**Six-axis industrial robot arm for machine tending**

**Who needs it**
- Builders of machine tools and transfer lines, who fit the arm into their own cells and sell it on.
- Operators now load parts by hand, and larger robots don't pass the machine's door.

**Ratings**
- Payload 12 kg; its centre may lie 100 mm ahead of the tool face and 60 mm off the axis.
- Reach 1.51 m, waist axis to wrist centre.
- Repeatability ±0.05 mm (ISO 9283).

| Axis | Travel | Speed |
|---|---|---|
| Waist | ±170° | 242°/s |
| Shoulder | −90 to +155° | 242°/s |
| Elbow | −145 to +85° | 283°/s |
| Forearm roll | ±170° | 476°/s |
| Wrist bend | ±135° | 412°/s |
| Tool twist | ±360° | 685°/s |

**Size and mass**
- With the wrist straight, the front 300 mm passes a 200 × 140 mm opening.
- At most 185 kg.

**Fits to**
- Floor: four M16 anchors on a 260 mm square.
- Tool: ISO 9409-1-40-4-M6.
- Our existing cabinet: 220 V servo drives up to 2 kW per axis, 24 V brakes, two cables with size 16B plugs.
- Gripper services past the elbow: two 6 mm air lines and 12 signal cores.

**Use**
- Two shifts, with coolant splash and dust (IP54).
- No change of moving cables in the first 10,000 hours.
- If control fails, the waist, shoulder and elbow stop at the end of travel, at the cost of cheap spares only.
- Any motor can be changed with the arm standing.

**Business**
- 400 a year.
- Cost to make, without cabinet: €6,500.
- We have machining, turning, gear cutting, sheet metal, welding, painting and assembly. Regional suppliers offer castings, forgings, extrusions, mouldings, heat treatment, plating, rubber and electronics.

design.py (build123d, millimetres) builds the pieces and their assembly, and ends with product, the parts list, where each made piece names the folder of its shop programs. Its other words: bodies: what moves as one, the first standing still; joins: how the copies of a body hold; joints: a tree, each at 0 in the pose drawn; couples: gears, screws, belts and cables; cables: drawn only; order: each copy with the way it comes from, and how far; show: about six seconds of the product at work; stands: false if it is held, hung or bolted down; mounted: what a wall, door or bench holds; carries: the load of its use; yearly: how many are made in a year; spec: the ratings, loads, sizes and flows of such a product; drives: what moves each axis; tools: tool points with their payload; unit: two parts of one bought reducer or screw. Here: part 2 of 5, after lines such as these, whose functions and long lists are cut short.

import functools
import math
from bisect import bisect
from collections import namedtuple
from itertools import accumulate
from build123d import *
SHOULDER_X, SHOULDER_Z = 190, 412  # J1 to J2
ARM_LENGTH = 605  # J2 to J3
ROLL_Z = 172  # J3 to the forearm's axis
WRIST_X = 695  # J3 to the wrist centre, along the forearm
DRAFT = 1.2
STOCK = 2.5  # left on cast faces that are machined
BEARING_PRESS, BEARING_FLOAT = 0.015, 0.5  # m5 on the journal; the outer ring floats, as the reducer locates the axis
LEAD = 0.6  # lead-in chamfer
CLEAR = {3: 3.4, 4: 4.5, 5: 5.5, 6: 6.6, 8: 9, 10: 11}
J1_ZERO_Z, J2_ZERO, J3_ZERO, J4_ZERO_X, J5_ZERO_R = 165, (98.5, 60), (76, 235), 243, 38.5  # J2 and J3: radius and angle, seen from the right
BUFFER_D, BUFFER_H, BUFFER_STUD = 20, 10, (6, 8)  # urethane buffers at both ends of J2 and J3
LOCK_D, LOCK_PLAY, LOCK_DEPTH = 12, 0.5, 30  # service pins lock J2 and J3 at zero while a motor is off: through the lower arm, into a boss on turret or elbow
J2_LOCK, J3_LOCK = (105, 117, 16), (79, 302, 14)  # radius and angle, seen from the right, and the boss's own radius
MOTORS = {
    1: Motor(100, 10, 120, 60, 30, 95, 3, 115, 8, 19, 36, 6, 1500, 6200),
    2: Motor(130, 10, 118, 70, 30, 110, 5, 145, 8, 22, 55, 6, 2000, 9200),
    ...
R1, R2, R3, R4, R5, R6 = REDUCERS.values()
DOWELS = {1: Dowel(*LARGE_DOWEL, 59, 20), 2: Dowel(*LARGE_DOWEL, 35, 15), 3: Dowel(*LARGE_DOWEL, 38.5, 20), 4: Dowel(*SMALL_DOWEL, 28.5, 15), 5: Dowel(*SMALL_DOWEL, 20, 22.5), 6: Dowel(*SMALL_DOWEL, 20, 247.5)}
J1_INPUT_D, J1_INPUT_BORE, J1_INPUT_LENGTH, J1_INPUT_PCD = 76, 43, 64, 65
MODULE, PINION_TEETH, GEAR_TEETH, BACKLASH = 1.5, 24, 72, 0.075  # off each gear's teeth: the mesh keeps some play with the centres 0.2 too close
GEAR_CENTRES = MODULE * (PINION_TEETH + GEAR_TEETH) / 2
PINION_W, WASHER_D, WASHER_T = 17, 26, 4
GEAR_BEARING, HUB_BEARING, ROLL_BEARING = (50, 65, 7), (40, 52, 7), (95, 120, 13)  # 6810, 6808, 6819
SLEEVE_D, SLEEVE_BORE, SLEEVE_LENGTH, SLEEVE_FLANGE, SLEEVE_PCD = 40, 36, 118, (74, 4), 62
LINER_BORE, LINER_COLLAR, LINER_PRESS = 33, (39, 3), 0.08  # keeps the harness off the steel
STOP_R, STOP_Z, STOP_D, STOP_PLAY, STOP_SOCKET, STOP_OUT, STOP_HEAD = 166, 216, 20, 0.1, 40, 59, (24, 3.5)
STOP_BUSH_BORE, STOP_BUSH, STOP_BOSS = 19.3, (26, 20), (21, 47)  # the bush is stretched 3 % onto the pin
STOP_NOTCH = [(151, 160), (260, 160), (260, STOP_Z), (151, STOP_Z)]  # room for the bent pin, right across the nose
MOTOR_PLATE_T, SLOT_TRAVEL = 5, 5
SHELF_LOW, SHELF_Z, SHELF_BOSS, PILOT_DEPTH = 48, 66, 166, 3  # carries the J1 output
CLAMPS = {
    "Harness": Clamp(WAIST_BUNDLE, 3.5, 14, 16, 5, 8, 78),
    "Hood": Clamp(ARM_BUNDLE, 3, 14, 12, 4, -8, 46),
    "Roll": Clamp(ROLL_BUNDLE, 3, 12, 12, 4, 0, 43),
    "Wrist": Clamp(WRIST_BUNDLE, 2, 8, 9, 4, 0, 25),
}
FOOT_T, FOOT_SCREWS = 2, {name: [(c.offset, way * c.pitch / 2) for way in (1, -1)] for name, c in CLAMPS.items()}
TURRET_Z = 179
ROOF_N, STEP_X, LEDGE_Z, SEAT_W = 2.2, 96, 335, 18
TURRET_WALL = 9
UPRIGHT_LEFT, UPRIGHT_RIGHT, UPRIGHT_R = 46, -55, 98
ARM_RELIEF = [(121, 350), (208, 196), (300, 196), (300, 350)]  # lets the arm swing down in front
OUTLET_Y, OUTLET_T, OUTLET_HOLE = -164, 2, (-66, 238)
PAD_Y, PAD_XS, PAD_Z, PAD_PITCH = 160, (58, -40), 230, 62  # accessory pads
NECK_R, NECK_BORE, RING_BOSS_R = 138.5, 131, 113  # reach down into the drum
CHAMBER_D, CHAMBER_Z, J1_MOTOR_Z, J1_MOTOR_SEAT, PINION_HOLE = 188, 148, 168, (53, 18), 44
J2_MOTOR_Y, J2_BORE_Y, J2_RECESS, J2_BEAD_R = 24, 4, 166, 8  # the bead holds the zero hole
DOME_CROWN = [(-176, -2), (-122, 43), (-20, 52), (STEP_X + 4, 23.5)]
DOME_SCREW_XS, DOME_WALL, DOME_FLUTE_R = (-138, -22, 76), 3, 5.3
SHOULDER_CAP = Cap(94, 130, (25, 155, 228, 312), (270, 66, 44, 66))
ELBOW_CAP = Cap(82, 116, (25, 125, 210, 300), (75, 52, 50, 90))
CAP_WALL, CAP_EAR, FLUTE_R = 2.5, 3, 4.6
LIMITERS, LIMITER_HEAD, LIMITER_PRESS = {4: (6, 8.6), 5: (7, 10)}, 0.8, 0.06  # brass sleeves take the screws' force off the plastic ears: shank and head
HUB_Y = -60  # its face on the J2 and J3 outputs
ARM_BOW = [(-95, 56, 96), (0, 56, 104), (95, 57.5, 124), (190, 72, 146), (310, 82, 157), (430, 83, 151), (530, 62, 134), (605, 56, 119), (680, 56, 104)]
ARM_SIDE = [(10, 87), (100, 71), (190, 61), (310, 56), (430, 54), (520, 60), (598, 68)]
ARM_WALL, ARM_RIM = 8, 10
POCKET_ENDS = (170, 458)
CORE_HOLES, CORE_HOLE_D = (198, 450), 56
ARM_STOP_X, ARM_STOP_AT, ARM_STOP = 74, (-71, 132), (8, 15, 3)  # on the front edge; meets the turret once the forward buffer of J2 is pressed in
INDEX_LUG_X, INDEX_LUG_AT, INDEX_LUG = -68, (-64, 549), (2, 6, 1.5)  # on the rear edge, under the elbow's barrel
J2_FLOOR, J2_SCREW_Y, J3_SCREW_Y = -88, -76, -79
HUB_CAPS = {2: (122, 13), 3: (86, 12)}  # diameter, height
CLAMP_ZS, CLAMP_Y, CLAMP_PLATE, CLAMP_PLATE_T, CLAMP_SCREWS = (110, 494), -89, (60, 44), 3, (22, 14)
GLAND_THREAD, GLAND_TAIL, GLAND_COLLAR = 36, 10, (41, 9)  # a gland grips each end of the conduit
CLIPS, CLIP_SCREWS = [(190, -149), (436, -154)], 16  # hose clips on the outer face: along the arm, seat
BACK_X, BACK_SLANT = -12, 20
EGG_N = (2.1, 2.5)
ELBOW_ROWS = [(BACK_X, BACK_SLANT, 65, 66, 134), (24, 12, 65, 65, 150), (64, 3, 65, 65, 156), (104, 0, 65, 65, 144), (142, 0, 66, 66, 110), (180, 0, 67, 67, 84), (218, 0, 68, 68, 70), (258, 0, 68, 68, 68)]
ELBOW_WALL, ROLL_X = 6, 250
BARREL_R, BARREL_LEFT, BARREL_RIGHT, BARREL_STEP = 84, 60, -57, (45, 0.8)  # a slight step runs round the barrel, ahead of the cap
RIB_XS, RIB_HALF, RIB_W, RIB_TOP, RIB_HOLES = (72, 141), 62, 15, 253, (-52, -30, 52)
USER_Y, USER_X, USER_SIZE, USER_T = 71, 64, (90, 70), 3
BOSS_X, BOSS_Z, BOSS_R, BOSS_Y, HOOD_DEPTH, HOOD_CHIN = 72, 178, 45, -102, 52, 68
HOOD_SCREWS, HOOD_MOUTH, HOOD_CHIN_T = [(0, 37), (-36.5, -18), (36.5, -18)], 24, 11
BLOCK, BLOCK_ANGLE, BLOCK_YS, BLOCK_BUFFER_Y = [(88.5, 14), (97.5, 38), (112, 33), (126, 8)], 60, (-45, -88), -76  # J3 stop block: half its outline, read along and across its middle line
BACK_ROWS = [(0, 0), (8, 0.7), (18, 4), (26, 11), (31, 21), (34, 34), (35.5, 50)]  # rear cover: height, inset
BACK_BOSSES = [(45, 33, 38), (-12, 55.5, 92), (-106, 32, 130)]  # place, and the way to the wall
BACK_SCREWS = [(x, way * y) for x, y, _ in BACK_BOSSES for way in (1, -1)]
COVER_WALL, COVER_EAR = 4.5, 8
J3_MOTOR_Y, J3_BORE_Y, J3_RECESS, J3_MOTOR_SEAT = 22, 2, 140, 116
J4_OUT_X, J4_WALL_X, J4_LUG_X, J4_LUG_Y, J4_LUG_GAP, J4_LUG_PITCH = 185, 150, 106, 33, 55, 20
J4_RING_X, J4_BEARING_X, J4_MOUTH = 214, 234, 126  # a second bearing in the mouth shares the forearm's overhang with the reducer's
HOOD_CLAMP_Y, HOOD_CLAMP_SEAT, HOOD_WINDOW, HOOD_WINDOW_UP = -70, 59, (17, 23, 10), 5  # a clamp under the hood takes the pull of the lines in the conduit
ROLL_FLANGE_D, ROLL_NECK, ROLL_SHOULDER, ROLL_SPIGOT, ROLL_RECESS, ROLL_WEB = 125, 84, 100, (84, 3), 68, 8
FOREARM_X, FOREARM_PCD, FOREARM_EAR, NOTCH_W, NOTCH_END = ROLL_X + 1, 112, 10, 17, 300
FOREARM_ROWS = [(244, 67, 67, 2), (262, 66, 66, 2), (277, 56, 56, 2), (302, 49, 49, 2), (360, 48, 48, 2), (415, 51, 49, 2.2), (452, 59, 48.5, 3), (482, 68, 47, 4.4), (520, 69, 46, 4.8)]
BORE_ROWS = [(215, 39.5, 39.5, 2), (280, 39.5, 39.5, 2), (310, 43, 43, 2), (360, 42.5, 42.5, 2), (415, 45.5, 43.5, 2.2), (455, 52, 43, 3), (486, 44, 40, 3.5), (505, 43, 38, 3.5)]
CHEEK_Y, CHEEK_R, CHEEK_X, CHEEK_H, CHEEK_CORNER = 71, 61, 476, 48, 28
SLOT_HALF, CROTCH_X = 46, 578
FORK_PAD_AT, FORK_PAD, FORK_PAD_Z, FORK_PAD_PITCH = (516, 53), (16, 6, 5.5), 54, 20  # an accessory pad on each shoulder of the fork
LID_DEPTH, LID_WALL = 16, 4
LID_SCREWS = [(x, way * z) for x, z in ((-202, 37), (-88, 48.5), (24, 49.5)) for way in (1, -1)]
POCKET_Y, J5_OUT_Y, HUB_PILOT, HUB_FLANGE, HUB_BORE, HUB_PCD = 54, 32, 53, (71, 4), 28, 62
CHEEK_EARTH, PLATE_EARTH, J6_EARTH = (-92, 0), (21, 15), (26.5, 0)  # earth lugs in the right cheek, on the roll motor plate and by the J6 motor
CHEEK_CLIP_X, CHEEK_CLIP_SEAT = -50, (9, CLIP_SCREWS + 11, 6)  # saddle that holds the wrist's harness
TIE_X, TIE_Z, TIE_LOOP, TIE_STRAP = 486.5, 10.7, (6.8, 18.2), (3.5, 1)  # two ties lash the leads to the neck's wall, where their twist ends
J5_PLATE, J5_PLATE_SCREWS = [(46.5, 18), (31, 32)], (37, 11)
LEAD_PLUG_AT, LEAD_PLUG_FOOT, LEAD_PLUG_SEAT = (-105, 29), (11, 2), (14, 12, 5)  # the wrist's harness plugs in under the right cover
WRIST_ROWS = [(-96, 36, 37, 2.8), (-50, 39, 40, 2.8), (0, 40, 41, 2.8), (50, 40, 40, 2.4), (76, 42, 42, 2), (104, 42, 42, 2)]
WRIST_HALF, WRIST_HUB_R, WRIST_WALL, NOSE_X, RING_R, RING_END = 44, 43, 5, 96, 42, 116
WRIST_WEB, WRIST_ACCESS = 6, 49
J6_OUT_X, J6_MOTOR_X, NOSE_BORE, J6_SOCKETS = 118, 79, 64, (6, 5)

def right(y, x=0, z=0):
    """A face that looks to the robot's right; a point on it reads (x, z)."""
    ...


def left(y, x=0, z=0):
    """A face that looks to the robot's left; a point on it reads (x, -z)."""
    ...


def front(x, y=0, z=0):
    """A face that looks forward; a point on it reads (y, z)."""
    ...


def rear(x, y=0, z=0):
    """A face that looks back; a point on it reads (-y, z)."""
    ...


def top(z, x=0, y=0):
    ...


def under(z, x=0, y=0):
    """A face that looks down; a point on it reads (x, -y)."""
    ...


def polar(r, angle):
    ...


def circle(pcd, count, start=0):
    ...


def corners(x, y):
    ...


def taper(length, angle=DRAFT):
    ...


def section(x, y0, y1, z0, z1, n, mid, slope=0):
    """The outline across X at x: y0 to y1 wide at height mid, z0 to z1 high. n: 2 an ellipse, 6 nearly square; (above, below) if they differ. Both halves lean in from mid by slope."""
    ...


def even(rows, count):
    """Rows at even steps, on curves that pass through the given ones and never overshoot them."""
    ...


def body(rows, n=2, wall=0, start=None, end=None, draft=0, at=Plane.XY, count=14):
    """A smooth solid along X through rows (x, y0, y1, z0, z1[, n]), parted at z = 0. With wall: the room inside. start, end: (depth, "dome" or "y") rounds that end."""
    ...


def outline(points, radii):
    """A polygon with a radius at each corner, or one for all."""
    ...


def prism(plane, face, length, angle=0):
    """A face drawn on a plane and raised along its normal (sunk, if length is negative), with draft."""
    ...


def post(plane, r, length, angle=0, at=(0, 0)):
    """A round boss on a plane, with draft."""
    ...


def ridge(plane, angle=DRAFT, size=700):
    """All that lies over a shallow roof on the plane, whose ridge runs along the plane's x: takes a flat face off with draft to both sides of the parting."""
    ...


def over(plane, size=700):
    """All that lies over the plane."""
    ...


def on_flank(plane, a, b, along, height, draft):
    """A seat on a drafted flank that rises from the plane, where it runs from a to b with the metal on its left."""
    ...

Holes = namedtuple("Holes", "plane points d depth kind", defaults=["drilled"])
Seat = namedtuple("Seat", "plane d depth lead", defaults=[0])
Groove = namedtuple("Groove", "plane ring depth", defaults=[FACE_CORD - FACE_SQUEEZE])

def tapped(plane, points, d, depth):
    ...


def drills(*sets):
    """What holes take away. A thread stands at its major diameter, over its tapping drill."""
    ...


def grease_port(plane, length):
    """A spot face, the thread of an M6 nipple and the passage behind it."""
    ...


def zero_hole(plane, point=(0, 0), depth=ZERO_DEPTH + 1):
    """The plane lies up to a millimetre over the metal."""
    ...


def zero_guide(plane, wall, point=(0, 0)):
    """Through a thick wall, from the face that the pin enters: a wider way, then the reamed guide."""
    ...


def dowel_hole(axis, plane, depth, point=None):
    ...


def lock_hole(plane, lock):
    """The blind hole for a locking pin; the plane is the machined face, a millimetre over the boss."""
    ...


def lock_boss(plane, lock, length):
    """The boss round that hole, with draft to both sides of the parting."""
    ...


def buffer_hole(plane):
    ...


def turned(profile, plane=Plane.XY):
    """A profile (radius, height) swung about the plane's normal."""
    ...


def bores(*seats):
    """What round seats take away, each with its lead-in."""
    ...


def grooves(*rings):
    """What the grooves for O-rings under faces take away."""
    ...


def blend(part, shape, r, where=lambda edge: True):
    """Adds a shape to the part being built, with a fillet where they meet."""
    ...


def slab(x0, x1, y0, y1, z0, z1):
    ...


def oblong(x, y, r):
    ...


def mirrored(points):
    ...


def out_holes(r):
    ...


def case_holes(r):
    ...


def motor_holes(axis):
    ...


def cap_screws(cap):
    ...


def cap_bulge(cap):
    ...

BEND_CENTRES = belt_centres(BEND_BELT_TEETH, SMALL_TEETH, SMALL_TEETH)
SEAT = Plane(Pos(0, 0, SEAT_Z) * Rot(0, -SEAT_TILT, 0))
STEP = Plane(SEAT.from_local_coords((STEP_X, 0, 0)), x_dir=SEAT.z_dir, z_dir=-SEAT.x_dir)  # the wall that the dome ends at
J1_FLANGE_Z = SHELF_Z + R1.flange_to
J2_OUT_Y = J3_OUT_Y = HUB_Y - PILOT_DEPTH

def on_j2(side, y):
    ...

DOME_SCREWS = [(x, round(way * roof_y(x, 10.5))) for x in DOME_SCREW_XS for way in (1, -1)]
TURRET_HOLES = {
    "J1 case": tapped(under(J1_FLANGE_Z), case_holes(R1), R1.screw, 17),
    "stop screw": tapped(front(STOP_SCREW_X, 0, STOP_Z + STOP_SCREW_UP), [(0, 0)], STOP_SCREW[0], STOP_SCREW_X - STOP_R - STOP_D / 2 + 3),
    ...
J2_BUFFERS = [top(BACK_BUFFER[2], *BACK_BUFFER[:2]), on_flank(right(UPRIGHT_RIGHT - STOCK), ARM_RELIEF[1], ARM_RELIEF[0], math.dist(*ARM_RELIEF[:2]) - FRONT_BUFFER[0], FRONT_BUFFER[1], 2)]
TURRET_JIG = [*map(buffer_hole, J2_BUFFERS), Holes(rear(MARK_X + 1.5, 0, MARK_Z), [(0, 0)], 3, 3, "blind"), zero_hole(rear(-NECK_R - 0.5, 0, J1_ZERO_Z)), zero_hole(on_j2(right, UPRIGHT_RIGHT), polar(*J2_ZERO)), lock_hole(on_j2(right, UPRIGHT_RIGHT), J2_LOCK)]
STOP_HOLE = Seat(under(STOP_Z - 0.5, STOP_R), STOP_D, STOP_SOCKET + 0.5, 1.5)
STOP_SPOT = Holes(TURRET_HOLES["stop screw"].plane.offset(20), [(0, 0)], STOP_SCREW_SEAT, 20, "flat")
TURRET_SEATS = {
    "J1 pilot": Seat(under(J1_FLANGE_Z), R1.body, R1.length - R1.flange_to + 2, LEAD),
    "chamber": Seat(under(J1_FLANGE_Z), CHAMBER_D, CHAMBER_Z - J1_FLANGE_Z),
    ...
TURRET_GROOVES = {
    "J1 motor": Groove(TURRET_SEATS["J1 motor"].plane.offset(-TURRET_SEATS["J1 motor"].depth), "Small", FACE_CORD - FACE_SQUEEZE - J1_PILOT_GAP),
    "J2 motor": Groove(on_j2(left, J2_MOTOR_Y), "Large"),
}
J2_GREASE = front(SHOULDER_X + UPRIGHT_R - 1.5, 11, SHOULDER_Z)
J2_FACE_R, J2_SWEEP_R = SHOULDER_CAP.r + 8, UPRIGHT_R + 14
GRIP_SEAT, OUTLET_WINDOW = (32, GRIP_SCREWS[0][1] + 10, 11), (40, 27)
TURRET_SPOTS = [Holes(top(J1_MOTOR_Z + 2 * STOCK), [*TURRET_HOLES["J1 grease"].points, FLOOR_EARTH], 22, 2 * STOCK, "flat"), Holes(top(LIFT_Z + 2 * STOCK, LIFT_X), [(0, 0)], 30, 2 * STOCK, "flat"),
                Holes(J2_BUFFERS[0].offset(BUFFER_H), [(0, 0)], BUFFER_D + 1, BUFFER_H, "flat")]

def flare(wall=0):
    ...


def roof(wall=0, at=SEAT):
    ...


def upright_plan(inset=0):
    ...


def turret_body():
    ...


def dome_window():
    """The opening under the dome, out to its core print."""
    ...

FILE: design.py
@functools.cache
def turret_room():
    """The room round the J1 motor and in the upright, with the cored bores, out to their prints."""
    floor, j2 = J1_MOTOR_Z + STOCK, on_j2(left, 0)
    with BuildPart() as room:
        add(flare(TURRET_WALL))
        add(roof(TURRET_WALL), mode=Mode.INTERSECT)
        add([over(top(LEDGE_Z - TURRET_WALL - 2)), over(under(TURRET_Z + 14)), prism(right(UPRIGHT_RIGHT + TURRET_WALL, -TURRET_WALL - 2), outline(ARM_RELIEF, 12), 140, -2)], mode=Mode.SUBTRACT)
        add(prism(right(UPRIGHT_LEFT - TURRET_WALL), upright_plan(TURRET_WALL + 1), UPRIGHT_LEFT - UPRIGHT_RIGHT - 2 * TURRET_WALL))
        add(over(SEAT.offset(-14)) & over(STEP.offset(-TURRET_WALL - 3)), mode=Mode.SUBTRACT)
        add(post(on_j2(left, 80), UPRIGHT_R - 2, -160), mode=Mode.SUBTRACT)
        beside = on_j2(left, UPRIGHT_LEFT - TURRET_WALL + 1)  # the wall goes on behind the rooms that are milled for the cap and the arm
        add([post(beside, J2_FACE_R + 6, 70), post(beside, SHOULDER_CAP.bulge[2] + 9, 70, at=cap_bulge(SHOULDER_CAP)), post(on_j2(right, UPRIGHT_RIGHT + TURRET_WALL - 1), J2_SWEEP_R + 6, 70)], mode=Mode.SUBTRACT)
        add(turned([(0, floor), (NECK_BORE - 3, floor), (NECK_BORE + 1, floor + 4), (NECK_BORE + 1, TURRET_Z + 9), (NECK_BORE + 6, TURRET_Z + 16), (0, TURRET_Z + 16)]))
        add(prism(right(110, -TURRET_WALL - 2, TURRET_WALL + 2), outline(STOP_NOTCH, 12), 220), mode=Mode.SUBTRACT)
        add(prism(top(STOP_Z, STOP_R + 2 * STOP_BOSS[0]), oblong(3 * STOP_BOSS[0], STOP_BOSS[0], STOP_BOSS[0] - 1), STOP_BOSS[1]), mode=Mode.SUBTRACT)
        add([post(J2_BUFFERS[0].offset(BUFFER_H), BUFFER_D / 2 + 4, -BUFFER_H - 19), post(J2_BUFFERS[1], BUFFER_D / 2, -18)], mode=Mode.SUBTRACT)
        add(dome_window())
        add(prism(right(-70, *OUTLET_HOLE), oblong(*OUTLET_WINDOW, 16), -70 - OUTLET_Y + 30, 1))
        add(turned([(0, J1_FLANGE_Z - 50), (CHAMBER_D / 2 - 30, J1_FLANGE_Z - 35), (CHAMBER_D / 2 - STOCK, J1_FLANGE_Z - 28), (CHAMBER_D / 2 - STOCK, CHAMBER_Z - STOCK), (SLEEVE_D / 2 - STOCK, CHAMBER_Z - STOCK), (SLEEVE_D / 2 - STOCK, floor + 1), (0, floor + 1)]))
        wide, pilot, shaft, seat = R2.flange / 2 + 1 - STOCK, R2.body / 2 - STOCK, MOTORS[2].pilot / 2 - STOCK, J2_OUT_Y + R2.flange_to - STOCK
        add(turned([(0, UPRIGHT_RIGHT - 30), (wide - 1, UPRIGHT_RIGHT - 30), (wide, UPRIGHT_RIGHT), (wide, seat), (pilot, seat), (pilot, J2_BORE_Y - STOCK), (shaft, J2_BORE_Y - STOCK), (shaft, J2_MOTOR_Y + STOCK),
                    (J2_RECESS / 2 - STOCK, J2_MOTOR_Y + STOCK), (J2_RECESS / 2 - STOCK, UPRIGHT_LEFT), (J2_RECESS / 2 - STOCK - 1, UPRIGHT_LEFT + 30), (0, UPRIGHT_LEFT + 30)], j2))
        add(prism(left(12, SHOULDER_X, SHOULDER_Z - 86), oblong(20, 17, 10), UPRIGHT_LEFT + 8, 1))  # way for the J2 leads
    return room.part


def make_turret():
    with BuildPart() as turret:
        add(turret_body())
        add(turret_room(), mode=Mode.SUBTRACT)
        add([over(under(J1_FLANGE_Z)), turned([(NECK_R + 1, CHAMBER_Z), (200, CHAMBER_Z), (200, TURRET_Z), (NECK_R + 1, TURRET_Z)])], mode=Mode.SUBTRACT)
        add(over(SEAT) & over(STEP.offset(2)) & over(under(LEDGE_Z)), mode=Mode.SUBTRACT)
        add([over(right(OUTLET_Y)) & slab(-140, 40, -200, 0, 180, 300), over(left(PAD_Y)) & slab(-60, 80, 0, 200, 180, 300)], mode=Mode.SUBTRACT)
        add([post(on_j2(right, UPRIGHT_RIGHT), J2_SWEEP_R, 60), post(on_j2(left, UPRIGHT_LEFT), J2_FACE_R, 60)], mode=Mode.SUBTRACT)
        add(post(on_j2(left, UPRIGHT_LEFT), SHOULDER_CAP.bulge[2] + 3, 60, at=cap_bulge(SHOULDER_CAP)), mode=Mode.SUBTRACT)
        add([*drills(*TURRET_SPOTS), prism(top(J1_MOTOR_Z, -GEAR_CENTRES), oblong(J1_MOTOR_SEAT[0], *J1_MOTOR_SEAT), 6)], mode=Mode.SUBTRACT)
        add(prism(top(J1_MOTOR_Z), oblong(*GRIP_SEAT), 6), mode=Mode.SUBTRACT)
        for bore in bores(*TURRET_SEATS.values(), STOP_HOLE):
            add(bore, mode=Mode.SUBTRACT)
        add(grooves(*TURRET_GROOVES.values()), mode=Mode.SUBTRACT)
        add(drills(STOP_SPOT, *TURRET_HOLES.values(), *TURRET_JIG), mode=Mode.SUBTRACT)
        add(drills(*grease_port(J2_GREASE, UPRIGHT_R - MOTORS[2].pilot / 2)), mode=Mode.SUBTRACT)
    return turret.part


# ---- Lower arm

ARM_HOLES = {
    "J2": Holes(left(J2_OUT_Y), out_holes(R2), CLEAR[R2.out_screw], J2_OUT_Y - J2_SCREW_Y),
    "J3": Holes(left(J3_OUT_Y, 0, ARM_LENGTH), out_holes(R3), CLEAR[R3.out_screw], J3_OUT_Y - J3_SCREW_Y),
    "J2 cap": tapped(left(J2_OUT_Y), [(0, 0)], 6, J2_OUT_Y - J2_SCREW_Y + 2),
    "J3 cap": tapped(left(J3_OUT_Y, 0, ARM_LENGTH), [(0, 0)], 6, J3_OUT_Y - J3_SCREW_Y + 2),
    "J2 dowel": dowel_hole(2, left(J2_OUT_Y), J2_OUT_Y - J2_SCREW_Y + 2),
    "J3 dowel": dowel_hole(3, left(J3_OUT_Y, 0, ARM_LENGTH), J3_OUT_Y - J3_SCREW_Y + 2),
    **dict(zip(("J2 zero way", "J2 zero"), zero_guide(right(J2_FLOOR), HUB_Y - J2_FLOOR, polar(*J2_ZERO)))),
    **dict(zip(("J3 zero way", "J3 zero"), zero_guide(right(J3_SCREW_Y - STOCK, 0, ARM_LENGTH), HUB_Y - J3_SCREW_Y + STOCK, polar(*J3_ZERO)))),
    "J2 lock": Holes(right(J2_FLOOR - 1), [polar(*J2_LOCK[:2])], LOCK_D, HUB_Y - J2_FLOOR + 2, "reamed"),
    "J3 lock": Holes(right(J3_SCREW_Y - STOCK - 1, 0, ARM_LENGTH), [polar(*J3_LOCK[:2])], LOCK_D, HUB_Y - J3_SCREW_Y + STOCK + 2, "reamed"),
    "clamps": tapped(right(CLAMP_Y), [(x, z + dz) for z in CLAMP_ZS for x, dz in corners(*CLAMP_SCREWS)], 5, 9),
    **{f"clip {k + 1}": tapped(right(y, 0, z), [(-CLIP_SCREWS, 0), (CLIP_SCREWS, 0)], 5, 14) for k, (z, y) in enumerate(CLIPS)},
}
ARM_SEATS = {
    "J2 pilot": Seat(left(HUB_Y), R2.out, PILOT_DEPTH, LEAD),
    "J3 pilot": Seat(left(HUB_Y, 0, ARM_LENGTH), R3.out, PILOT_DEPTH, LEAD),
    "J2 screws": Seat(right(J2_FLOOR - 1), HUB_CAPS[2][0] + 1, J2_SCREW_Y - J2_FLOOR + 1),
    "J3 screws": Seat(right(J3_SCREW_Y - 2 * STOCK, 0, ARM_LENGTH), HUB_CAPS[3][0] + 2, 2 * STOCK),
}
ARM_GROOVES = {f"J{k} output": Groove(ARM_HOLES[f"J{k}"].plane, "Hub") for k in HUB_CAPS}  # the hole of each hub cap's screw is the grease outlet
CLAMP_SEAT, CLIP_SEAT = (CLAMP_PLATE[0] / 2 + 2, CLAMP_PLATE[1] / 2 + 2, 10), (CLIP_SCREWS + 13, 13, 12)


def arm_side(inset=0):
    """The arm seen from the side: two hubs and a waist."""
    flank = [(half - inset, z) for z, half in ARM_SIDE]
    low, high = math.hypot(*ARM_SIDE[0]) - inset, math.hypot(ARM_SIDE[-1][1], ARM_LENGTH - ARM_SIDE[-1][0]) - inset
    with BuildSketch() as side:
        with BuildLine():
            for way in (1, -1):
                Spline(*[(way * x, z) for x, z in flank], tangents=[(-way * flank[0][1], flank[0][0]), (way * (ARM_LENGTH - flank[-1][1]), flank[-1][0])])
            ThreePointArc(flank[0], (0, -low), (-flank[0][0], flank[0][1]))
            ThreePointArc(flank[-1], (0, ARM_LENGTH + high), (-flank[-1][0], flank[-1][1]))
        make_face()
    return side.face()


def arm_bow(inset=0):
    """The arm seen from the front, drawn out to both sides with draft."""
    def wire(x):
        lean = inset + taper(abs(x), 1)
        inner, outer = [Vector(x, -a - lean, z) for z, a, _ in ARM_BOW], [Vector(x, -b + lean, z) for z, _, b in ARM_BOW]
        along = [z for z, _, _ in ARM_BOW]
        return Wire([Edge.make_spline(inner, parameters=along), Edge.make_line(inner[-1], outer[-1]), Edge.make_spline(outer, parameters=along), Edge.make_line(outer[0], inner[0])])

    return Solid.make_loft([wire(-100), wire(0), wire(100)], ruled=True)


@functools.cache
def arm_body():
    with BuildPart() as arm:
        add(prism(right(-40), arm_side(), 140))
        add(arm_bow(), mode=Mode.INTERSECT)
        flanks = [f for f in arm.faces() if abs(f.normal_at().Y) < 0.01]
        fillet([e for f in flanks for e in f.edges() if e.length > 75], 5)
        for z, y in CLIPS:
            add(prism(right(y + 12, 0, z), oblong(CLIP_SCREWS + 12, 12, 11.5), 12 + STOCK, 8))
        add(prism(front(0, *ARM_STOP_AT), oblong(*ARM_STOP), ARM_STOP_X, 1.5))
        add(post(rear(-70, -78, -16), 14, 25, 6))  # boss on the hub
        add(prism(rear(INDEX_LUG_X + 14, *INDEX_LUG_AT), oblong(*INDEX_LUG), 14, DRAFT))
    return arm.part


def arm_pocket(hub, r, end, half, tip):
    """A pocket in the outer face: round about the hub, and drawn to a blunt point along the arm."""
    way, reach = math.copysign(1, end - hub), abs(end - hub)
    with BuildSketch() as plan:
        with BuildLine():
            ThreePointArc((r, hub), (0, hub - way * r), (-r, hub))
            Spline((-r, hub), (-half, hub + way * 0.62 * reach), (-tip, end - way * 19), (0, end), (tip, end - way * 19), (half, hub + way * 0.62 * reach), (r, hub), tangents=[(0, way), (0, -way)])
        make_face()
    return plan.face()


@functools.cache
def arm_room():
    """The cable way through the arm, its two pockets and the core holes, out to the prints."""
    with BuildPart() as room:
        add(prism(right(-40), arm_side(ARM_WALL), 140))
        add(arm_bow(ARM_WALL), mode=Mode.INTERSECT)
        add(prism(right(-40, 0, ARM_LENGTH / 2 + 12), oblong(80, 205, 20), 140), mode=Mode.INTERSECT)
        add(prism(right(J2_FLOOR), arm_pocket(0, ARM_SIDE[0][1] - ARM_RIM, POCKET_ENDS[0], 54, 36), 100))
        add(prism(right(J3_SCREW_Y - STOCK), arm_pocket(ARM_LENGTH, ARM_SIDE[-1][1] - ARM_RIM, POCKET_ENDS[1], 48, 36), 110))
        add(post(right(J2_SCREW_Y - STOCK), HUB_CAPS[2][0] / 2 - STOCK, 20))
        for z in CLAMP_ZS:
            add(prism(right(CLAMP_Y - STOCK, 0, z), oblong(CLAMP_SCREWS[0] + 8, CLAMP_SCREWS[1] + 8, 7), -30, -3), mode=Mode.SUBTRACT)
        for z in CORE_HOLES:
            add(post(left(-105, 0, z), CORE_HOLE_D / 2, 65))
        add([ridge(Plane((0, -182, 0), x_dir=(0, 0, 1), z_dir=(0, -1, 0)), 3), ridge(Plane((0, -44, 0), x_dir=(0, 0, 1), z_dir=(0, 1, 0)), 3)], mode=Mode.SUBTRACT)
    return room.part


def make_lower_arm():
    with BuildPart() as arm:
        add(arm_body())
        add(arm_room(), mode=Mode.SUBTRACT)
        add(over(left(HUB_Y)), mode=Mode.SUBTRACT)
        add([prism(right(CLAMP_Y, 0, z), oblong(*CLAMP_SEAT), 60) for z in CLAMP_ZS], mode=Mode.SUBTRACT)
        add([prism(right(y, 0, z), oblong(*CLIP_SEAT), 10) for z, y in CLIPS], mode=Mode.SUBTRACT)
        add(bores(*ARM_SEATS.values()), mode=Mode.SUBTRACT)
        add(grooves(*ARM_GROOVES.values()), mode=Mode.SUBTRACT)
        add(drills(*ARM_HOLES.values()), mode=Mode.SUBTRACT)
    return arm.part


# ---- Elbow housing

BACK = Plane(Pos(BACK_X, 0, ROLL_Z) * Rot(0, BACK_SLANT - 90, 0))  # the rear cover's seat; its x runs up
J4_SEAT_X = J4_OUT_X - R4.flange_to
J4_LUG_SCREWS = corners(J4_LUG_Y, J4_LUG_PITCH / 2)
USER_SCREWS = corners(USER_SIZE[0] / 2 - 6, USER_SIZE[1] / 2 - 6)
ELBOW_HOLES = {
    "J3 case": tapped(right(J3_OUT_Y + R3.flange_to), case_holes(R3), R3.screw, 12),
    "hood": tapped(right(BOSS_Y, BOSS_X, BOSS_Z), HOOD_SCREWS, 4, 10),
    "hood clamp": tapped(right(HOOD_CLAMP_Y, BOSS_X, BOSS_Z), [(y, 0) for _, y in FOOT_SCREWS["Hood"]], CLAMPS["Hood"].screw, 10),
    "J3 motor": tapped(left(J3_MOTOR_Y), motor_holes(3), 6, 13.5),
    "cap": tapped(left(BARREL_LEFT), cap_screws(ELBOW_CAP), 4, 11),
    "user plate": tapped(left(USER_Y, USER_X, ROLL_Z), USER_SCREWS, 4, 8),
    "J4 case": tapped(front(J4_SEAT_X, 0, ROLL_Z), case_holes(R4), R4.screw, 9),
    "J4 plate": tapped(rear(J4_LUG_X, 0, ROLL_Z), J4_LUG_SCREWS, 5, 12.5),
    "back": tapped(BACK, BACK_SCREWS, 4, 10),
    "ribs": tapped(top(RIB_TOP), [(x, y) for x in RIB_XS for y in RIB_HOLES], 6, 10),
}
ELBOW_SEATS = {
    "J3 flange": Seat(right(BARREL_RIGHT), R3.flange + 3, J3_OUT_Y + R3.flange_to - BARREL_RIGHT),
    "J3 pilot": Seat(right(J3_OUT_Y + R3.flange_to), R3.body, J3_BORE_Y - J3_OUT_Y - R3.flange_to, LEAD),
    "hood clamp": Seat(right(HOOD_CLAMP_Y - 2 * STOCK, BOSS_X, BOSS_Z), HOOD_CLAMP_SEAT, 2 * STOCK),
    "J3 seat": Seat(left(J3_MOTOR_Y + 2 * STOCK), J3_MOTOR_SEAT, 2 * STOCK),
    "J3 motor": Seat(left(J3_MOTOR_Y), MOTORS[3].pilot, J3_MOTOR_Y - J3_BORE_Y, LEAD),
    "J4 mouth": Seat(front(ROLL_X, 0, ROLL_Z), J4_MOUTH, ROLL_X - J4_BEARING_X, LEAD),
    "J4 bearing": Seat(front(J4_BEARING_X, 0, ROLL_Z), ROLL_BEARING[1], ROLL_BEARING[2] + BEARING_FLOAT, LEAD),
    "J4 flange": Seat(front(J4_BEARING_X, 0, ROLL_Z), R4.flange + 2, J4_BEARING_X - J4_SEAT_X),
    "J4 pilot": Seat(front(J4_SEAT_X, 0, ROLL_Z), R4.body, J4_SEAT_X - J4_WALL_X + 1, LEAD),
}
J3_GROOVE = Groove(left(J3_MOTOR_Y), "Middle")
BLOCK_FOOT = Plane(right(BLOCK_YS[0]).location * Rot(0, 0, BLOCK_ANGLE))

J3_BUFFERS = [on_flank(BLOCK_FOOT, a, b, math.dist(a, b) / 2, BLOCK_YS[0] - BLOCK_BUFFER_Y, DRAFT) for a, b in (mirrored(BLOCK[:2]), BLOCK[1::-1])]
ELBOW_JIG = [*map(buffer_hole, J3_BUFFERS), zero_hole(right(BARREL_RIGHT), polar(*J3_ZERO)), lock_hole(right(BARREL_RIGHT), J3_LOCK), zero_hole(under(ROLL_Z - ELBOW_ROWS[-2][4], J4_ZERO_X), depth=ELBOW_WALL + 3)]
J3_GREASE, J3_PASSAGE = front(BARREL_R - 5, 10, -16), 52
J4_LUG_SEAT = (39.5, 21, 5.5)
BACK_SEAT, BACK_SEAT_AT = (110, 67, 66), (-26.5, 0)


def elbow_loft(wall=0):
    wires, rows = [], [(BACK_X - 9 - wall / 3, *ELBOW_ROWS[0][1:]), *ELBOW_ROWS[1:]]
    for x, slant, half, up, down, *_ in even([(*row, 2, 0) for row in rows], 16):
        egg = min((down - up) / 65, 1)
        wires.append(Pos(x, 0, ROLL_Z) * Rot(0, slant, 0) * section(0, wall - half, half - wall, wall * (1 + 0.3 * egg) - down, up - wall, tuple(2 + (n - 2) * egg for n in EGG_N), 0))
    return Solid.make_loft(wires)


def hood_plan(inset=0):
    """The cable hood and its boss, seen from the right: round above, drawn down to the conduit's mouth."""
    r, chin = BOSS_R - inset, inset - HOOD_CHIN
    with BuildSketch() as plan:
        with BuildLine():
            ThreePointArc((r, 0), (0, r), (-r, 0))
            FilletPolyline((-r, 0), (-r, -22 + inset / 4), (-29 + inset * 0.7, chin), (29 - inset * 0.7, chin), (r, -22 + inset / 4), (r, 0), radius=14 - inset)
        make_face()
    return plan.face()


@functools.cache
def elbow_body():
    with BuildPart() as elbow:
        add(elbow_loft())
        blend(elbow, prism(right(BOSS_Y - STOCK, BOSS_X, BOSS_Z), hood_plan(), -85, -2), 8)
        blend(elbow, prism(left(USER_Y + STOCK, USER_X, ROLL_Z), oblong(USER_SIZE[0] / 2, USER_SIZE[1] / 2, 5), -35, -2), 4)
        add([ridge(BACK.offset(2 * STOCK), 1.5), ridge(Plane((ROLL_X + 2 * STOCK, 0, 0), x_dir=(0, 0, 1), z_dir=(1, 0, 0)), 1.5)], mode=Mode.SUBTRACT)
        (step, drop), crest = BARREL_STEP, BARREL_R + 0.3
        add(turned([(0, BARREL_RIGHT - STOCK), (BARREL_R - 1, BARREL_RIGHT - STOCK), (crest, 0), (crest - taper(step), step), (crest - taper(step) - drop, step),
                    (crest - taper(BARREL_LEFT + STOCK) - drop, BARREL_LEFT + STOCK), (0, BARREL_LEFT + STOCK)], left(0)))
        add(post(left(BARREL_LEFT + STOCK), ELBOW_CAP.bulge[2] + 1, -25, -2, cap_bulge(ELBOW_CAP)))
        add(lock_boss(right(0), J3_LOCK, -BARREL_RIGHT - 1))
        for x in RIB_XS:
            rib = oblong(RIB_W / 2 + 1, 25, 2)
            add(prism(left(0, x, RIB_TOP + STOCK - 23.5), rib, RIB_HALF, DRAFT).fuse(prism(left(0, x, RIB_TOP + STOCK - 23.5), rib, -RIB_HALF, DRAFT)))
        add(prism(BLOCK_FOOT, outline(BLOCK + mirrored(BLOCK[::-1]), 2), BLOCK_YS[0] - BLOCK_YS[1], DRAFT))
    return elbow.part


@functools.cache
def elbow_room():
    """The room of the J4 drive, with the cored bores and windows, out to their prints."""
    wide, pilot, shaft, seat = R3.flange / 2 + 1.5 - STOCK, R3.body / 2 - STOCK, MOTORS[3].pilot / 2 - STOCK, J3_OUT_Y + R3.flange_to - STOCK
    hood, user = right(0, BOSS_X, BOSS_Z), left(0, USER_X, ROLL_Z)
    with BuildPart() as room:
        add(elbow_loft(ELBOW_WALL))
        add([slab(J4_WALL_X, J4_SEAT_X + STOCK, -80, 80, 0, 2 * ROLL_Z), over(front(J4_RING_X)), post(left(80), BARREL_R - 8, -160)], mode=Mode.SUBTRACT)
        add([post(BACK.offset(12), 6, -32, at=point) for point in BACK_SCREWS], mode=Mode.SUBTRACT)
        add([slab(J4_LUG_X - STOCK, J4_LUG_X + 10.5, y, y + 50, ROLL_Z - 16, ROLL_Z + 16) for y in (J4_LUG_GAP / 2, -J4_LUG_GAP / 2 - 50)], mode=Mode.SUBTRACT)
        add(prism(hood.offset(52), oblong(32, 34, 10), 30), mode=Mode.SUBTRACT)  # wall for the hood clamp
        add(prism(hood.offset(STOCK - HOOD_CLAMP_Y), hood_plan(ELBOW_WALL), 58).cut(*[post(hood, 6.5, 140, at=point) for point in HOOD_SCREWS]))
        add(prism(hood.offset(40), oblong(*HOOD_WINDOW).moved(Pos(0, HOOD_WINDOW_UP)), 40))
        add(prism(user.offset(40), oblong(USER_SIZE[0] / 2 - 12, USER_SIZE[1] / 2 - 11, 8), USER_Y - 15, 1))
        add(turned([(0, BARREL_RIGHT - 28), (wide - 1, BARREL_RIGHT - 28), (wide, BARREL_RIGHT), (wide, seat), (pilot, seat), (pilot, J3_BORE_Y - STOCK), (shaft, J3_BORE_Y - STOCK), (shaft, J3_MOTOR_Y + STOCK),
                    (J3_RECESS / 2 - 3, J3_MOTOR_Y + STOCK), (J3_RECESS / 2, J3_MOTOR_Y + 6), (J3_RECESS / 2, BARREL_LEFT), (J3_RECESS / 2 - 1, BARREL_LEFT + 28), (0, BARREL_LEFT + 28)], left(0)))
        add(prism(left(30), oblong(19, 17, 10).moved(Pos(polar(76, -ELBOW_CAP.bulge[0]))), BARREL_LEFT - 6, 1))  # way for the J3 leads
        wall, ring, mouth = R4.body / 2 - STOCK, R4.flange / 2 + 1 - STOCK, J4_MOUTH / 2 - STOCK
        add(turned([(0, J4_WALL_X - 1), (wall, J4_WALL_X - 1), (wall, J4_RING_X - 1), (ring, J4_RING_X - 1), (ring, J4_BEARING_X + STOCK), (mouth, J4_BEARING_X + STOCK), (mouth, ROLL_X + 25), (mouth - 18, ROLL_X + 32), (0, ROLL_X + 45)],
                   front(0, 0, ROLL_Z)))
    return room.part


def make_elbow_housing():
    with BuildPart() as elbow:
        add(elbow_body())
        add(elbow_room(), mode=Mode.SUBTRACT)
        add([prism(BACK, oblong(*BACK_SEAT).moved(Pos(BACK_SEAT_AT)), 20), over(front(ROLL_X)), over(top(RIB_TOP)), over(left(USER_Y)), over(right(BOSS_Y))], mode=Mode.SUBTRACT)
        add([post(right(BARREL_RIGHT), BARREL_R + 1, 20), post(left(BARREL_LEFT), BARREL_R + 1, 20), post(left(BARREL_LEFT), ELBOW_CAP.bulge[2] + 3, 20, at=cap_bulge(ELBOW_CAP))], mode=Mode.SUBTRACT)
        add(prism(rear(J4_LUG_X, 0, ROLL_Z), oblong(*J4_LUG_SEAT), STOCK + 1), mode=Mode.SUBTRACT)
        for bore in bores(*ELBOW_SEATS.values()):
            add(bore, mode=Mode.SUBTRACT)
        add(grooves(J3_GROOVE), mode=Mode.SUBTRACT)
        add(drills(*ELBOW_HOLES.values(), *ELBOW_JIG), mode=Mode.SUBTRACT)
        add(drills(*grease_port(J3_GREASE, J3_PASSAGE)), mode=Mode.SUBTRACT)
    return elbow.part


# ---- Forearm with its fork

J5_MOTOR_X = WRIST_X - BEND_CENTRES
FOREARM_SCREWS, FOREARM_DOWEL = circle(FOREARM_PCD, 6), (0, FOREARM_PCD / 2)
FOREARM_HOLES = {
    "flange": Holes(rear(FOREARM_X), FOREARM_SCREWS, CLEAR[6], FOREARM_EAR),
    "dowel": Holes(rear(FOREARM_X), [FOREARM_DOWEL], DOWELS[4].d, DOWELS[4].sunk, "reamed"),
    "J5 case": tapped(left(POCKET_Y, WRIST_X), case_holes(R5), R5.screw, POCKET_Y - SLOT_HALF + 1.5),
    "J5 plate": tapped(left(POCKET_Y, J5_MOTOR_X), corners(*J5_PLATE_SCREWS), 4, 10.5),
    "left lid": tapped(left(CHEEK_Y, WRIST_X), LID_SCREWS, 4, 10),
    "hub": tapped(right(-POCKET_Y, WRIST_X), circle(HUB_PCD, 4, 45), 4, POCKET_Y - SLOT_HALF + 1.5),
    "earth": tapped(right(-POCKET_Y, WRIST_X), [CHEEK_EARTH], 4, POCKET_Y - SLOT_HALF + 1.5),
    "clip": tapped(right(-POCKET_Y, WRIST_X + CHEEK_CLIP_X), [(0, CLIP_SCREWS), (0, -CLIP_SCREWS)], 5, POCKET_Y - SLOT_HALF + 1.5),
    "lead plugs": tapped(right(-POCKET_Y, WRIST_X), [LEAD_PLUG_AT, *mirrored([LEAD_PLUG_AT])], 4, 7.5),
    "ties": Holes(right(-POCKET_Y - STOCK, TIE_X), [(0, way * TIE_Z + side * (TIE_LOOP[0] + 0.5)) for way in (1, -1) for side in (1, -1)], CLEAR[4], 15),
    "right lid": tapped(right(-CHEEK_Y, WRIST_X), LID_SCREWS, 4, 10),
    "zero": zero_hole(right(-POCKET_Y, WRIST_X), (0, -J5_ZERO_R), POCKET_Y - SLOT_HALF + 1.5),
    "pads": tapped(top(FORK_PAD_Z, FORK_PAD_AT[0]), corners(FORK_PAD_PITCH / 2, FORK_PAD_AT[1]), 4, 7),
}
FOREARM_SEATS = {
    "spigot": Seat(rear(FOREARM_X), ROLL_SPIGOT[0], ROLL_SPIGOT[1] + 1, LEAD),
    "J5 flange": Seat(left(POCKET_Y + 2 * STOCK, WRIST_X), R5.flange + 3, 2 * STOCK),
    "J5 pilot": Seat(left(POCKET_Y, WRIST_X), R5.body, POCKET_Y - SLOT_HALF + 1, LEAD),
    "hub flange": Seat(right(-POCKET_Y - 2 * STOCK, WRIST_X), HUB_FLANGE[0] + 3, 2 * STOCK),
    "hub pilot": Seat(right(-POCKET_Y, WRIST_X), HUB_PILOT, POCKET_Y - SLOT_HALF + 1, LEAD),
}
LEAD_PLUG_SEATS = [right(-POCKET_Y, WRIST_X + x, z - math.copysign(LEAD_PLUG_FOOT[0] / 2 + 1, z)) for x, z in FOREARM_HOLES["lead plugs"].points]
CHEEK_SPOTS = Holes(right(-POCKET_Y - 2 * STOCK, WRIST_X), [CHEEK_EARTH, *FOREARM_HOLES["zero"].points], 20, 2 * STOCK, "flat")
NOTCH_X = (FOREARM_X + FOREARM_EAR + NOTCH_END) / 2
NOTCHES = [(top if z > 0 else under)(z - math.copysign(6, z), NOTCH_X, y) if abs(z) > 1 else (left if y > 0 else right)(y - math.copysign(6, y), NOTCH_X) for y, z in FOREARM_SCREWS]
NOTCH = (NOTCH_END - NOTCH_X, NOTCH_W / 2, 3.2)


def cheek_plan(inset=0):
    """The fork's cheek and its cover, seen from the side, about the wrist centre."""
    r, x = CHEEK_R - inset, CHEEK_X - WRIST_X + inset
    a = math.degrees(math.atan2(CHEEK_R - CHEEK_H, WRIST_X - CHEEK_X))
    h = (r + x * math.sin(math.radians(a))) / math.cos(math.radians(a))
    with BuildSketch() as plan:
        with BuildLine():
            ThreePointArc(polar(r, -90 - a), (r, 0), polar(r, 90 + a))
            FilletPolyline(polar(r, 90 + a), (x, h), (x, -h), polar(r, -90 - a), radius=CHEEK_CORNER - inset)
        make_face()
    return plan.face()


def j5_plate_plan(along=0, across=0):
    side = [(x + along, y + across) for x, y in J5_PLATE]
    half = side + [(-x, y) for x, y in side[::-1]]
    return half + mirrored(half[::-1])


def j5_plate_seat():
    return outline(j5_plate_plan(SLOT_TRAVEL / 2 + 0.2, 1), 6)


def tube(rows, **how):
    return body([(x, -w, w, -h, h, n) for x, w, h, n in rows], **how)


def side_ridges(y):
    return [ridge(Plane((0, way * y, 0), x_dir=(1, 0, 0), z_dir=(0, way, 0)), 1.5, 1000) for way in (1, -1)]


@functools.cache
def forearm_body():
    slot = outline([(CROTCH_X, -SLOT_HALF), (WRIST_X + 100, -SLOT_HALF), (WRIST_X + 100, SLOT_HALF), (CROTCH_X, SLOT_HALF)], [24, 3, 3, 24])
    with BuildPart() as forearm:
        add(prism(right(CHEEK_Y + 6, WRIST_X), cheek_plan(), 2 * CHEEK_Y + 12))
        blend(forearm, tube(FOREARM_ROWS, count=24), 8)
        add([prism(top(FORK_PAD_Z, *point), oblong(*FORK_PAD), -8, -8) for point in (FORK_PAD_AT, *mirrored([FORK_PAD_AT]))])
        add([*side_ridges(CHEEK_Y + STOCK + 1.5), ridge(rear(FOREARM_X - STOCK - 1.5), 1.5)], mode=Mode.SUBTRACT)
        add(prism(Plane.XY, slot, CHEEK_R + 5, -1).fuse(prism(Plane.XY, slot, -CHEEK_R - 5, -1)), mode=Mode.SUBTRACT)
    return forearm.part


@functools.cache
def forearm_room():
    """The neck's bore, the bay of the J5 motor and the pockets in the cheeks, out to the prints."""
    bay = MOTORS[5].frame / 2
    with BuildPart() as room:
        add(tube(BORE_ROWS, count=20))
        add(prism(right(SLOT_HALF - 1, J5_MOTOR_X - 1), oblong(bay + 11, bay + 11, 8), 2 * SLOT_HALF - 2))
        add(prism(left(0, J5_MOTOR_X), oblong(bay + 3, bay + 2, 4), 60))
        add(prism(right(0, J5_MOTOR_X - 3), oblong(bay + 9, bay + 1, 12), 60))
        for side, way, bore in ((left, 1, R5.body), (right, -1, HUB_PILOT)):
            floor = side(way * (POCKET_Y + STOCK), WRIST_X)
            add(prism(floor, cheek_plan(5.5), 45).cut(*[post(floor, 6, CHEEK_Y - POCKET_Y + 2, at=point) for point in LID_SCREWS]))
            add(post(floor.offset(1), bore / 2 - STOCK, -POCKET_Y - 4))
        add([*side_ridges(CHEEK_Y + 26), ridge(rear(BORE_ROWS[0][0] + 3), 3)], mode=Mode.SUBTRACT)
    return room.part


def make_forearm():
    with BuildPart() as forearm:
        add(forearm_body())
        add(forearm_room(), mode=Mode.SUBTRACT)
        add([over(rear(FOREARM_X)), over(left(CHEEK_Y, WRIST_X)), over(right(-CHEEK_Y, WRIST_X))], mode=Mode.SUBTRACT)
        add(prism(left(POCKET_Y, J5_MOTOR_X), j5_plate_seat(), STOCK + 1), mode=Mode.SUBTRACT)
        add(prism(FOREARM_HOLES["clip"].plane, oblong(*CHEEK_CLIP_SEAT), STOCK + 1), mode=Mode.SUBTRACT)
        add([prism(plane, oblong(*LEAD_PLUG_SEAT), STOCK + 1) for plane in LEAD_PLUG_SEATS], mode=Mode.SUBTRACT)
        add([prism(plane, oblong(*NOTCH), 30) for plane in NOTCHES], mode=Mode.SUBTRACT)
        for bore in bores(*FOREARM_SEATS.values()):
            add(bore, mode=Mode.SUBTRACT)
        add(drills(CHEEK_SPOTS, *FOREARM_HOLES.values()), mode=Mode.SUBTRACT)
    return forearm.part


# ---- Wrist body

J6_ZERO = (0, -R6.pcd / 2)  # the pin passes the ring and the flanges of reducer and motor freely
WRIST_HOLES = {
    "J5": Holes(left(J5_OUT_Y), out_holes(R5), CLEAR[R5.out_screw], WRIST_WEB),
    "dowel": dowel_hole(5, left(J5_OUT_Y), WRIST_WEB + 1.5),
    "ring": tapped(front(NOSE_X), case_holes(R6), R6.screw, 10),
    "J5 zero": zero_hole(right(-WRIST_HALF), (0, -J5_ZERO_R)),
    "J6 zero": zero_hole(front(NOSE_X), J6_ZERO),
}
WRIST_SEATS = {
    "J5 case": Seat(left(WRIST_HALF), R5.body + 2, WRIST_HALF - J5_OUT_Y - PILOT_DEPTH),
    "J5 pilot": Seat(left(J5_OUT_Y + PILOT_DEPTH), R5.out, PILOT_DEPTH, LEAD),
    "bearing": Seat(right(-WRIST_HALF), HUB_BEARING[1], HUB_BEARING[2] + BEARING_FLOAT, LEAD),
    "access": Seat(right(-WRIST_HALF), WRIST_ACCESS, 14),
    "J5 screws": Seat(right(J5_OUT_Y - WRIST_WEB - 2 * STOCK), WRIST_ACCESS - 0.5, 2 * STOCK),
    "nose": Seat(front(NOSE_X), NOSE_BORE, NOSE_X - J6_MOTOR_X + 4, LEAD),
}


@functools.cache
def wrist_body():
    with BuildPart() as wrist:
        add(tube(WRIST_ROWS, start=(32, "dome"), draft=1.5, count=22))
        add(post(right(WRIST_HALF + 6), WRIST_HUB_R, 2 * WRIST_HALF + 12))
        add([*side_ridges(WRIST_HALF + STOCK + 1), ridge(front(NOSE_X + STOCK + 1), 1.5)], mode=Mode.SUBTRACT)
    return wrist.part


@functools.cache
def wrist_room():
    """The room of the J6 motor with the cored bores, out to the prints."""
    web, case, nose, access = J5_OUT_Y - WRIST_WEB - STOCK, R5.body / 2 + 1 - STOCK, NOSE_BORE / 2 - STOCK, WRIST_ACCESS / 2 - STOCK
    with BuildPart() as room:
        add(tube(WRIST_ROWS, wall=WRIST_WALL, start=(32, "dome"), count=22))
        add([post(left(web), WRIST_HUB_R - 2.5, 30), post(right(12 - WRIST_HALF), HUB_BEARING[1] / 2 + 6, 30), over(front(J6_MOTOR_X - 2))], mode=Mode.SUBTRACT)
        add(turned([(0, J6_MOTOR_X - 5), (nose, J6_MOTOR_X - 5), (nose, NOSE_X + 22), (nose - 12, NOSE_X + 26), (0, NOSE_X + 32)], front(0)))
        add(turned([(0, -WRIST_HALF - 28), (access, -WRIST_HALF - 20), (access, 0), (11, 0), (11, J5_OUT_Y + STOCK), (R5.out / 2 - STOCK, J5_OUT_Y + STOCK), (R5.out / 2 - STOCK, J5_OUT_Y + PILOT_DEPTH + STOCK),
                    (case, J5_OUT_Y + PILOT_DEPTH + STOCK), (case, WRIST_HALF + 20), (0, WRIST_HALF + 32)], left(0)))
    return room.part


def make_wrist_body():
    with BuildPart() as wrist:
        add(wrist_body())
        add(wrist_room(), mode=Mode.SUBTRACT)
        add([over(left(WRIST_HALF)), over(right(-WRIST_HALF)), over(front(NOSE_X))], mode=Mode.SUBTRACT)
        for bore in bores(*WRIST_SEATS.values()):
            add(bore, mode=Mode.SUBTRACT)
        add(drills(*WRIST_HOLES.values()), mode=Mode.SUBTRACT)
    return wrist.part


# ---- Cast covers: each lies on its seat at z = 0, on a film of liquid gasket that is left undrawn

COUNTERBORE = 8


def cover_holes(points, height):
    return Holes(top(COVER_EAR), points, CLEAR[4], COVER_EAR), Holes(top(height), points, COUNTERBORE, height - COVER_EAR, "flat")


def cover_bosses(points, height):
    return [post(top(-STOCK - 2), 6, height + STOCK + 2, -2, point) for point in points]


def back_body(wall=0):
    _, _, half, up, down = ELBOW_ROWS[0]
    inner = [(-STOCK - 1, wall - 0.2), (7, wall + 0.8), (16, wall + 3.6), (23, wall + 10), (27, wall + 19), (29.6, wall + 31), (31, 50)]
    rows = [(z, inset - half, half - inset, inset * 1.25 - down, up - inset, EGG_N) for z, inset in (inner if wall else [(-STOCK, -0.1), *BACK_ROWS[1:]])]
    return body(rows, at=Plane((0, 0, 0), x_dir=(0, 0, 1), z_dir=(1, 0, 0)), count=14)


def back_casting():
    """Each screw boss runs out into the wall."""
    seats = [Plane(Pos(x, way * y, -STOCK - 2) * Rot(0, 0, way * angle) * Pos(6, 0)) for x, y, angle in BACK_BOSSES for way in (1, -1)]
    return back_body(), back_body(COVER_WALL) - [prism(seat, oblong(12, 6, 5.5), BACK_ROWS[-1][0], -2) for seat in seats]


def cup(plan, height, wall, edge, draft, screws):
    """Outside and inside of a cover with an outline, a rounded edge and a boss for each screw."""
    with BuildPart() as inside:
        add(prism(top(-STOCK - 1), plan(wall), height - wall + STOCK + 1, draft))
        fillet(inside.edges().group_by(Axis.Z)[-1], edge - wall)
        add(cover_bosses(screws, height), mode=Mode.SUBTRACT)
    with BuildPart() as outside:
        add(prism(top(-STOCK), plan(), height + STOCK, draft))
        fillet(outside.edges().group_by(Axis.Z)[-1], edge)
    return outside.part, inside.part


def hood_casting():
    """The chin is thick enough for the gland's thread."""
    outside, inside = cup(hood_plan, HOOD_DEPTH, COVER_WALL, 11, 1.5, HOOD_SCREWS)
    return outside, inside - over(right(HOOD_CHIN_T - HOOD_CHIN))


def lid_casting():
    return cup(cheek_plan, LID_DEPTH, LID_WALL, 7, 2, LID_SCREWS)


def cast_cover(outside, inside, screws, height, *more):
    with BuildPart() as cover:
        add(outside)
        add([inside, over(under(0))], mode=Mode.SUBTRACT)
        add(drills(*cover_holes(screws, height), *more), mode=Mode.SUBTRACT)
    return cover.part


HOOD_GLAND = right(1.5 - HOOD_CHIN, 0, HOOD_MOUTH)
HOOD_HOLES = [Holes(HOOD_GLAND.offset(3), [(0, 0)], GLAND_COLLAR[0] + 1, 3, "flat"), tapped(HOOD_GLAND, [(0, 0)], GLAND_THREAD, HOOD_CHIN_T + 2)]


def make_rear_cover():
    return cast_cover(*back_casting(), BACK_SCREWS, BACK_ROWS[-1][0])


def make_cable_hood():
    return cast_cover(*hood_casting(), HOOD_SCREWS, HOOD_DEPTH, *HOOD_HOLES)


def make_fork_cover():
    return cast_cover(*lid_casting(), LID_SCREWS, LID_DEPTH)


# ---- Moulded covers: each stands on z = 0, with a flute down to each screw, on a film of liquid gasket that is left undrawn


def flutes(points, r, floor, height):
    return [post(top(floor), r, height - floor, -1, point) for point in points]


def ear_holes(points, screw):
    return drills(Holes(top(CAP_EAR), points, LIMITERS[screw][0] - LIMITER_PRESS, CAP_EAR))


def dome_body(wall=0):
    """Closed all round, so that its rim seals on the seat; its front wall stands close to the turret's step."""
    crown = [(x + wall * k, z - wall * j) for (x, z), k, j in zip(DOME_CROWN, (1.3, 0.4, 0, 0), (0, 0.95, 1, 1))]
    with BuildPart() as dome:
        with BuildSketch(right(120)):
            with BuildLine():
                Spline(*crown)
                Polyline(crown[0], (crown[0][0], -6), (crown[-1][0], -6), crown[-1])
            make_face()
        extrude(amount=240)
        add(roof(wall, Plane.XY), mode=Mode.INTERSECT)
        crest = [e for e in dome.edges() if e.center().Z > 20 and e.length > 150 and e.center().X < STEP_X - 10]
        fillet(crest, 9 - wall)
        add(over(Plane((STEP_X - 3 - wall, 0, 0), x_dir=(0, 1, 0), z_dir=(1, 0, taper(1, 2)))), mode=Mode.SUBTRACT)
    return dome.part


def dome_outside():
    return dome_body() - flutes(DOME_SCREWS, DOME_FLUTE_R, CAP_EAR, 70)


def dome_inside():
    return dome_body(DOME_WALL) - flutes(DOME_SCREWS, DOME_FLUTE_R + DOME_WALL - 0.5, -8, 70)


def make_turret_dome():
    with BuildPart() as dome:
        add(dome_outside())
        add(over(under(0)), mode=Mode.SUBTRACT)
        add(dome_inside(), mode=Mode.SUBTRACT)
        add(ear_holes(DOME_SCREWS, 5), mode=Mode.SUBTRACT)
    return dome.part


def cap_body(cap, wall=0):
    _, _, radius, length = cap.bulge
    with BuildPart() as bulge:
        add(post(Plane.XY, radius - wall, length - wall, 6, cap_bulge(cap)))
        fillet(bulge.edges().sort_by(Axis.Z)[-1], 24 - wall)
    with BuildPart() as part:
        add(post(Plane.XY, cap.r - wall, cap.length - wall, 2.2))
        fillet(part.edges().sort_by(Axis.Z)[-1], 25 - wall)
        add(bulge.part)
    return part.part


def cap_outside(cap):
    """The flutes open outward, so that the mould leaves no thin lips."""
    slots = [prism(Plane(Rot(0, 0, -a) * Pos(cap.r + 4.5, 0, CAP_EAR)), oblong(10 + FLUTE_R, FLUTE_R, FLUTE_R - 0.1), cap.length, -1.1) for a in cap.screws]
    return cap_body(cap) - slots


def cap_inside(cap):
    r = FLUTE_R + CAP_WALL
    return cap_body(cap, CAP_WALL) - [prism(Plane(Rot(0, 0, -a) * Pos(cap.r + 4.5, 0, -1)), oblong(10 + r, r, r - 0.1), cap.length, -1.1) for a in cap.screws]


def motor_cap(cap):
    with BuildPart() as part:
        add(cap_outside(cap))
        add(cap_inside(cap), mode=Mode.SUBTRACT)
        add(ear_holes(cap_screws(cap), 4), mode=Mode.SUBTRACT)
    return part.part


def make_shoulder_cap():
    return motor_cap(SHOULDER_CAP)


def make_elbow_cap():
    return motor_cap(ELBOW_CAP)


# ---- Turned pieces: each about z


def chamfered(profile, breaks):
    """A profile with a 45 degree break of the given size at the numbered corners."""
    out = []
    for k, corner in enumerate(profile):
        p, near = Vector(corner), (profile[k - 1], profile[(k + 1) % len(profile)])
        out += [tuple(p + (Vector(q) - p).normalized() * breaks[k])[:2] for q in near] if k in breaks else [corner]
    return out


def lathe_part(profile, *holes, sinks=()):
    with BuildPart() as part:
        with BuildSketch(Plane.XZ):
            add(outline(profile, 0))
        revolve(axis=Axis.Z)
        if holes:
            add(drills(*holes), mode=Mode.SUBTRACT)
        if sinks:
            add(bores(*sinks), mode=Mode.SUBTRACT)
    return part.part


def liner_profile(seat, bore, length, collar, flare, lip):
    """An acetal bush that is pressed into a seat up to its collar; the mouth in the collar is flared, and the other has a smaller lip."""
    r = (seat + LINER_PRESS) / 2
    return chamfered([(bore / 2, -length), (r, -length), (r, 0), (collar[0] / 2, 0), (collar[0] / 2, collar[1]), (bore / 2, collar[1])], {0: lip, 1: 0.4, 4: flare / 2 - 0.5, 5: flare})


def gear_gaps(teeth, width):
    """What the hob takes out between involute teeth of 20 degrees; a tooth stands on x."""
    pitch_r, pressure = MODULE * teeth / 2, math.radians(20)
    base, root, tip = pitch_r * math.cos(pressure), pitch_r - 1.25 * MODULE, pitch_r + MODULE + 0.3
    involute = lambda a: math.tan(a) - a
    half = lambda r: math.degrees((math.pi * MODULE / 2 + BACKLASH) / 2 / pitch_r - involute(pressure) + involute(math.acos(min(base / r, 1))))
    flank = [(r, half(r)) for r in (max(base, root) + (tip - max(base, root)) * k / 4 for k in range(5))]
    with BuildSketch() as gap:
        with BuildLine():
            for way in (1, -1):
                Spline(*[polar(r, way * a) for r, a in flank])
            Line(polar(tip, flank[-1][1]), polar(tip, -flank[-1][1]))
            foot = [polar(flank[0][0], flank[0][1]), *([polar(root, flank[0][1])] if root < base else [])]
            Polyline(*foot, *mirrored(foot[::-1]))
        make_face()
    return [Rot(0, 0, 360 * (k + 0.5) / teeth) * Solid.extrude(gap.face(), (0, 0, width)) for k in range(teeth)]


def keyway(m, length):
    return slab(0, m.shaft / 2 + keyway_depth(m), -m.key / 2, m.key / 2, 0, length)


def keyway_depth(m):
    return round(0.47 * m.key, 1)  # DIN 6885


PINION_R, GEAR_R = MODULE * (PINION_TEETH / 2 + 1), MODULE * (GEAR_TEETH / 2 + 1)
GEAR_Z = SHELF_Z + J1_INPUT_LENGTH
GEAR_NECK = CHAMBER_Z - GEAR_Z
GEAR_TOP = GEAR_NECK + GEAR_BEARING[2]
GEAR_JOURNAL, HUB_JOURNAL = (size[0] + BEARING_PRESS for size in (GEAR_BEARING, HUB_BEARING))
PINION_PROFILE = chamfered([(MOTORS[1].shaft / 2, 0), (PINION_R, 0), (PINION_R, PINION_W), (MOTORS[1].shaft / 2, PINION_W)], {0: 0.5, 1: 0.5, 2: 0.5, 3: 0.5})
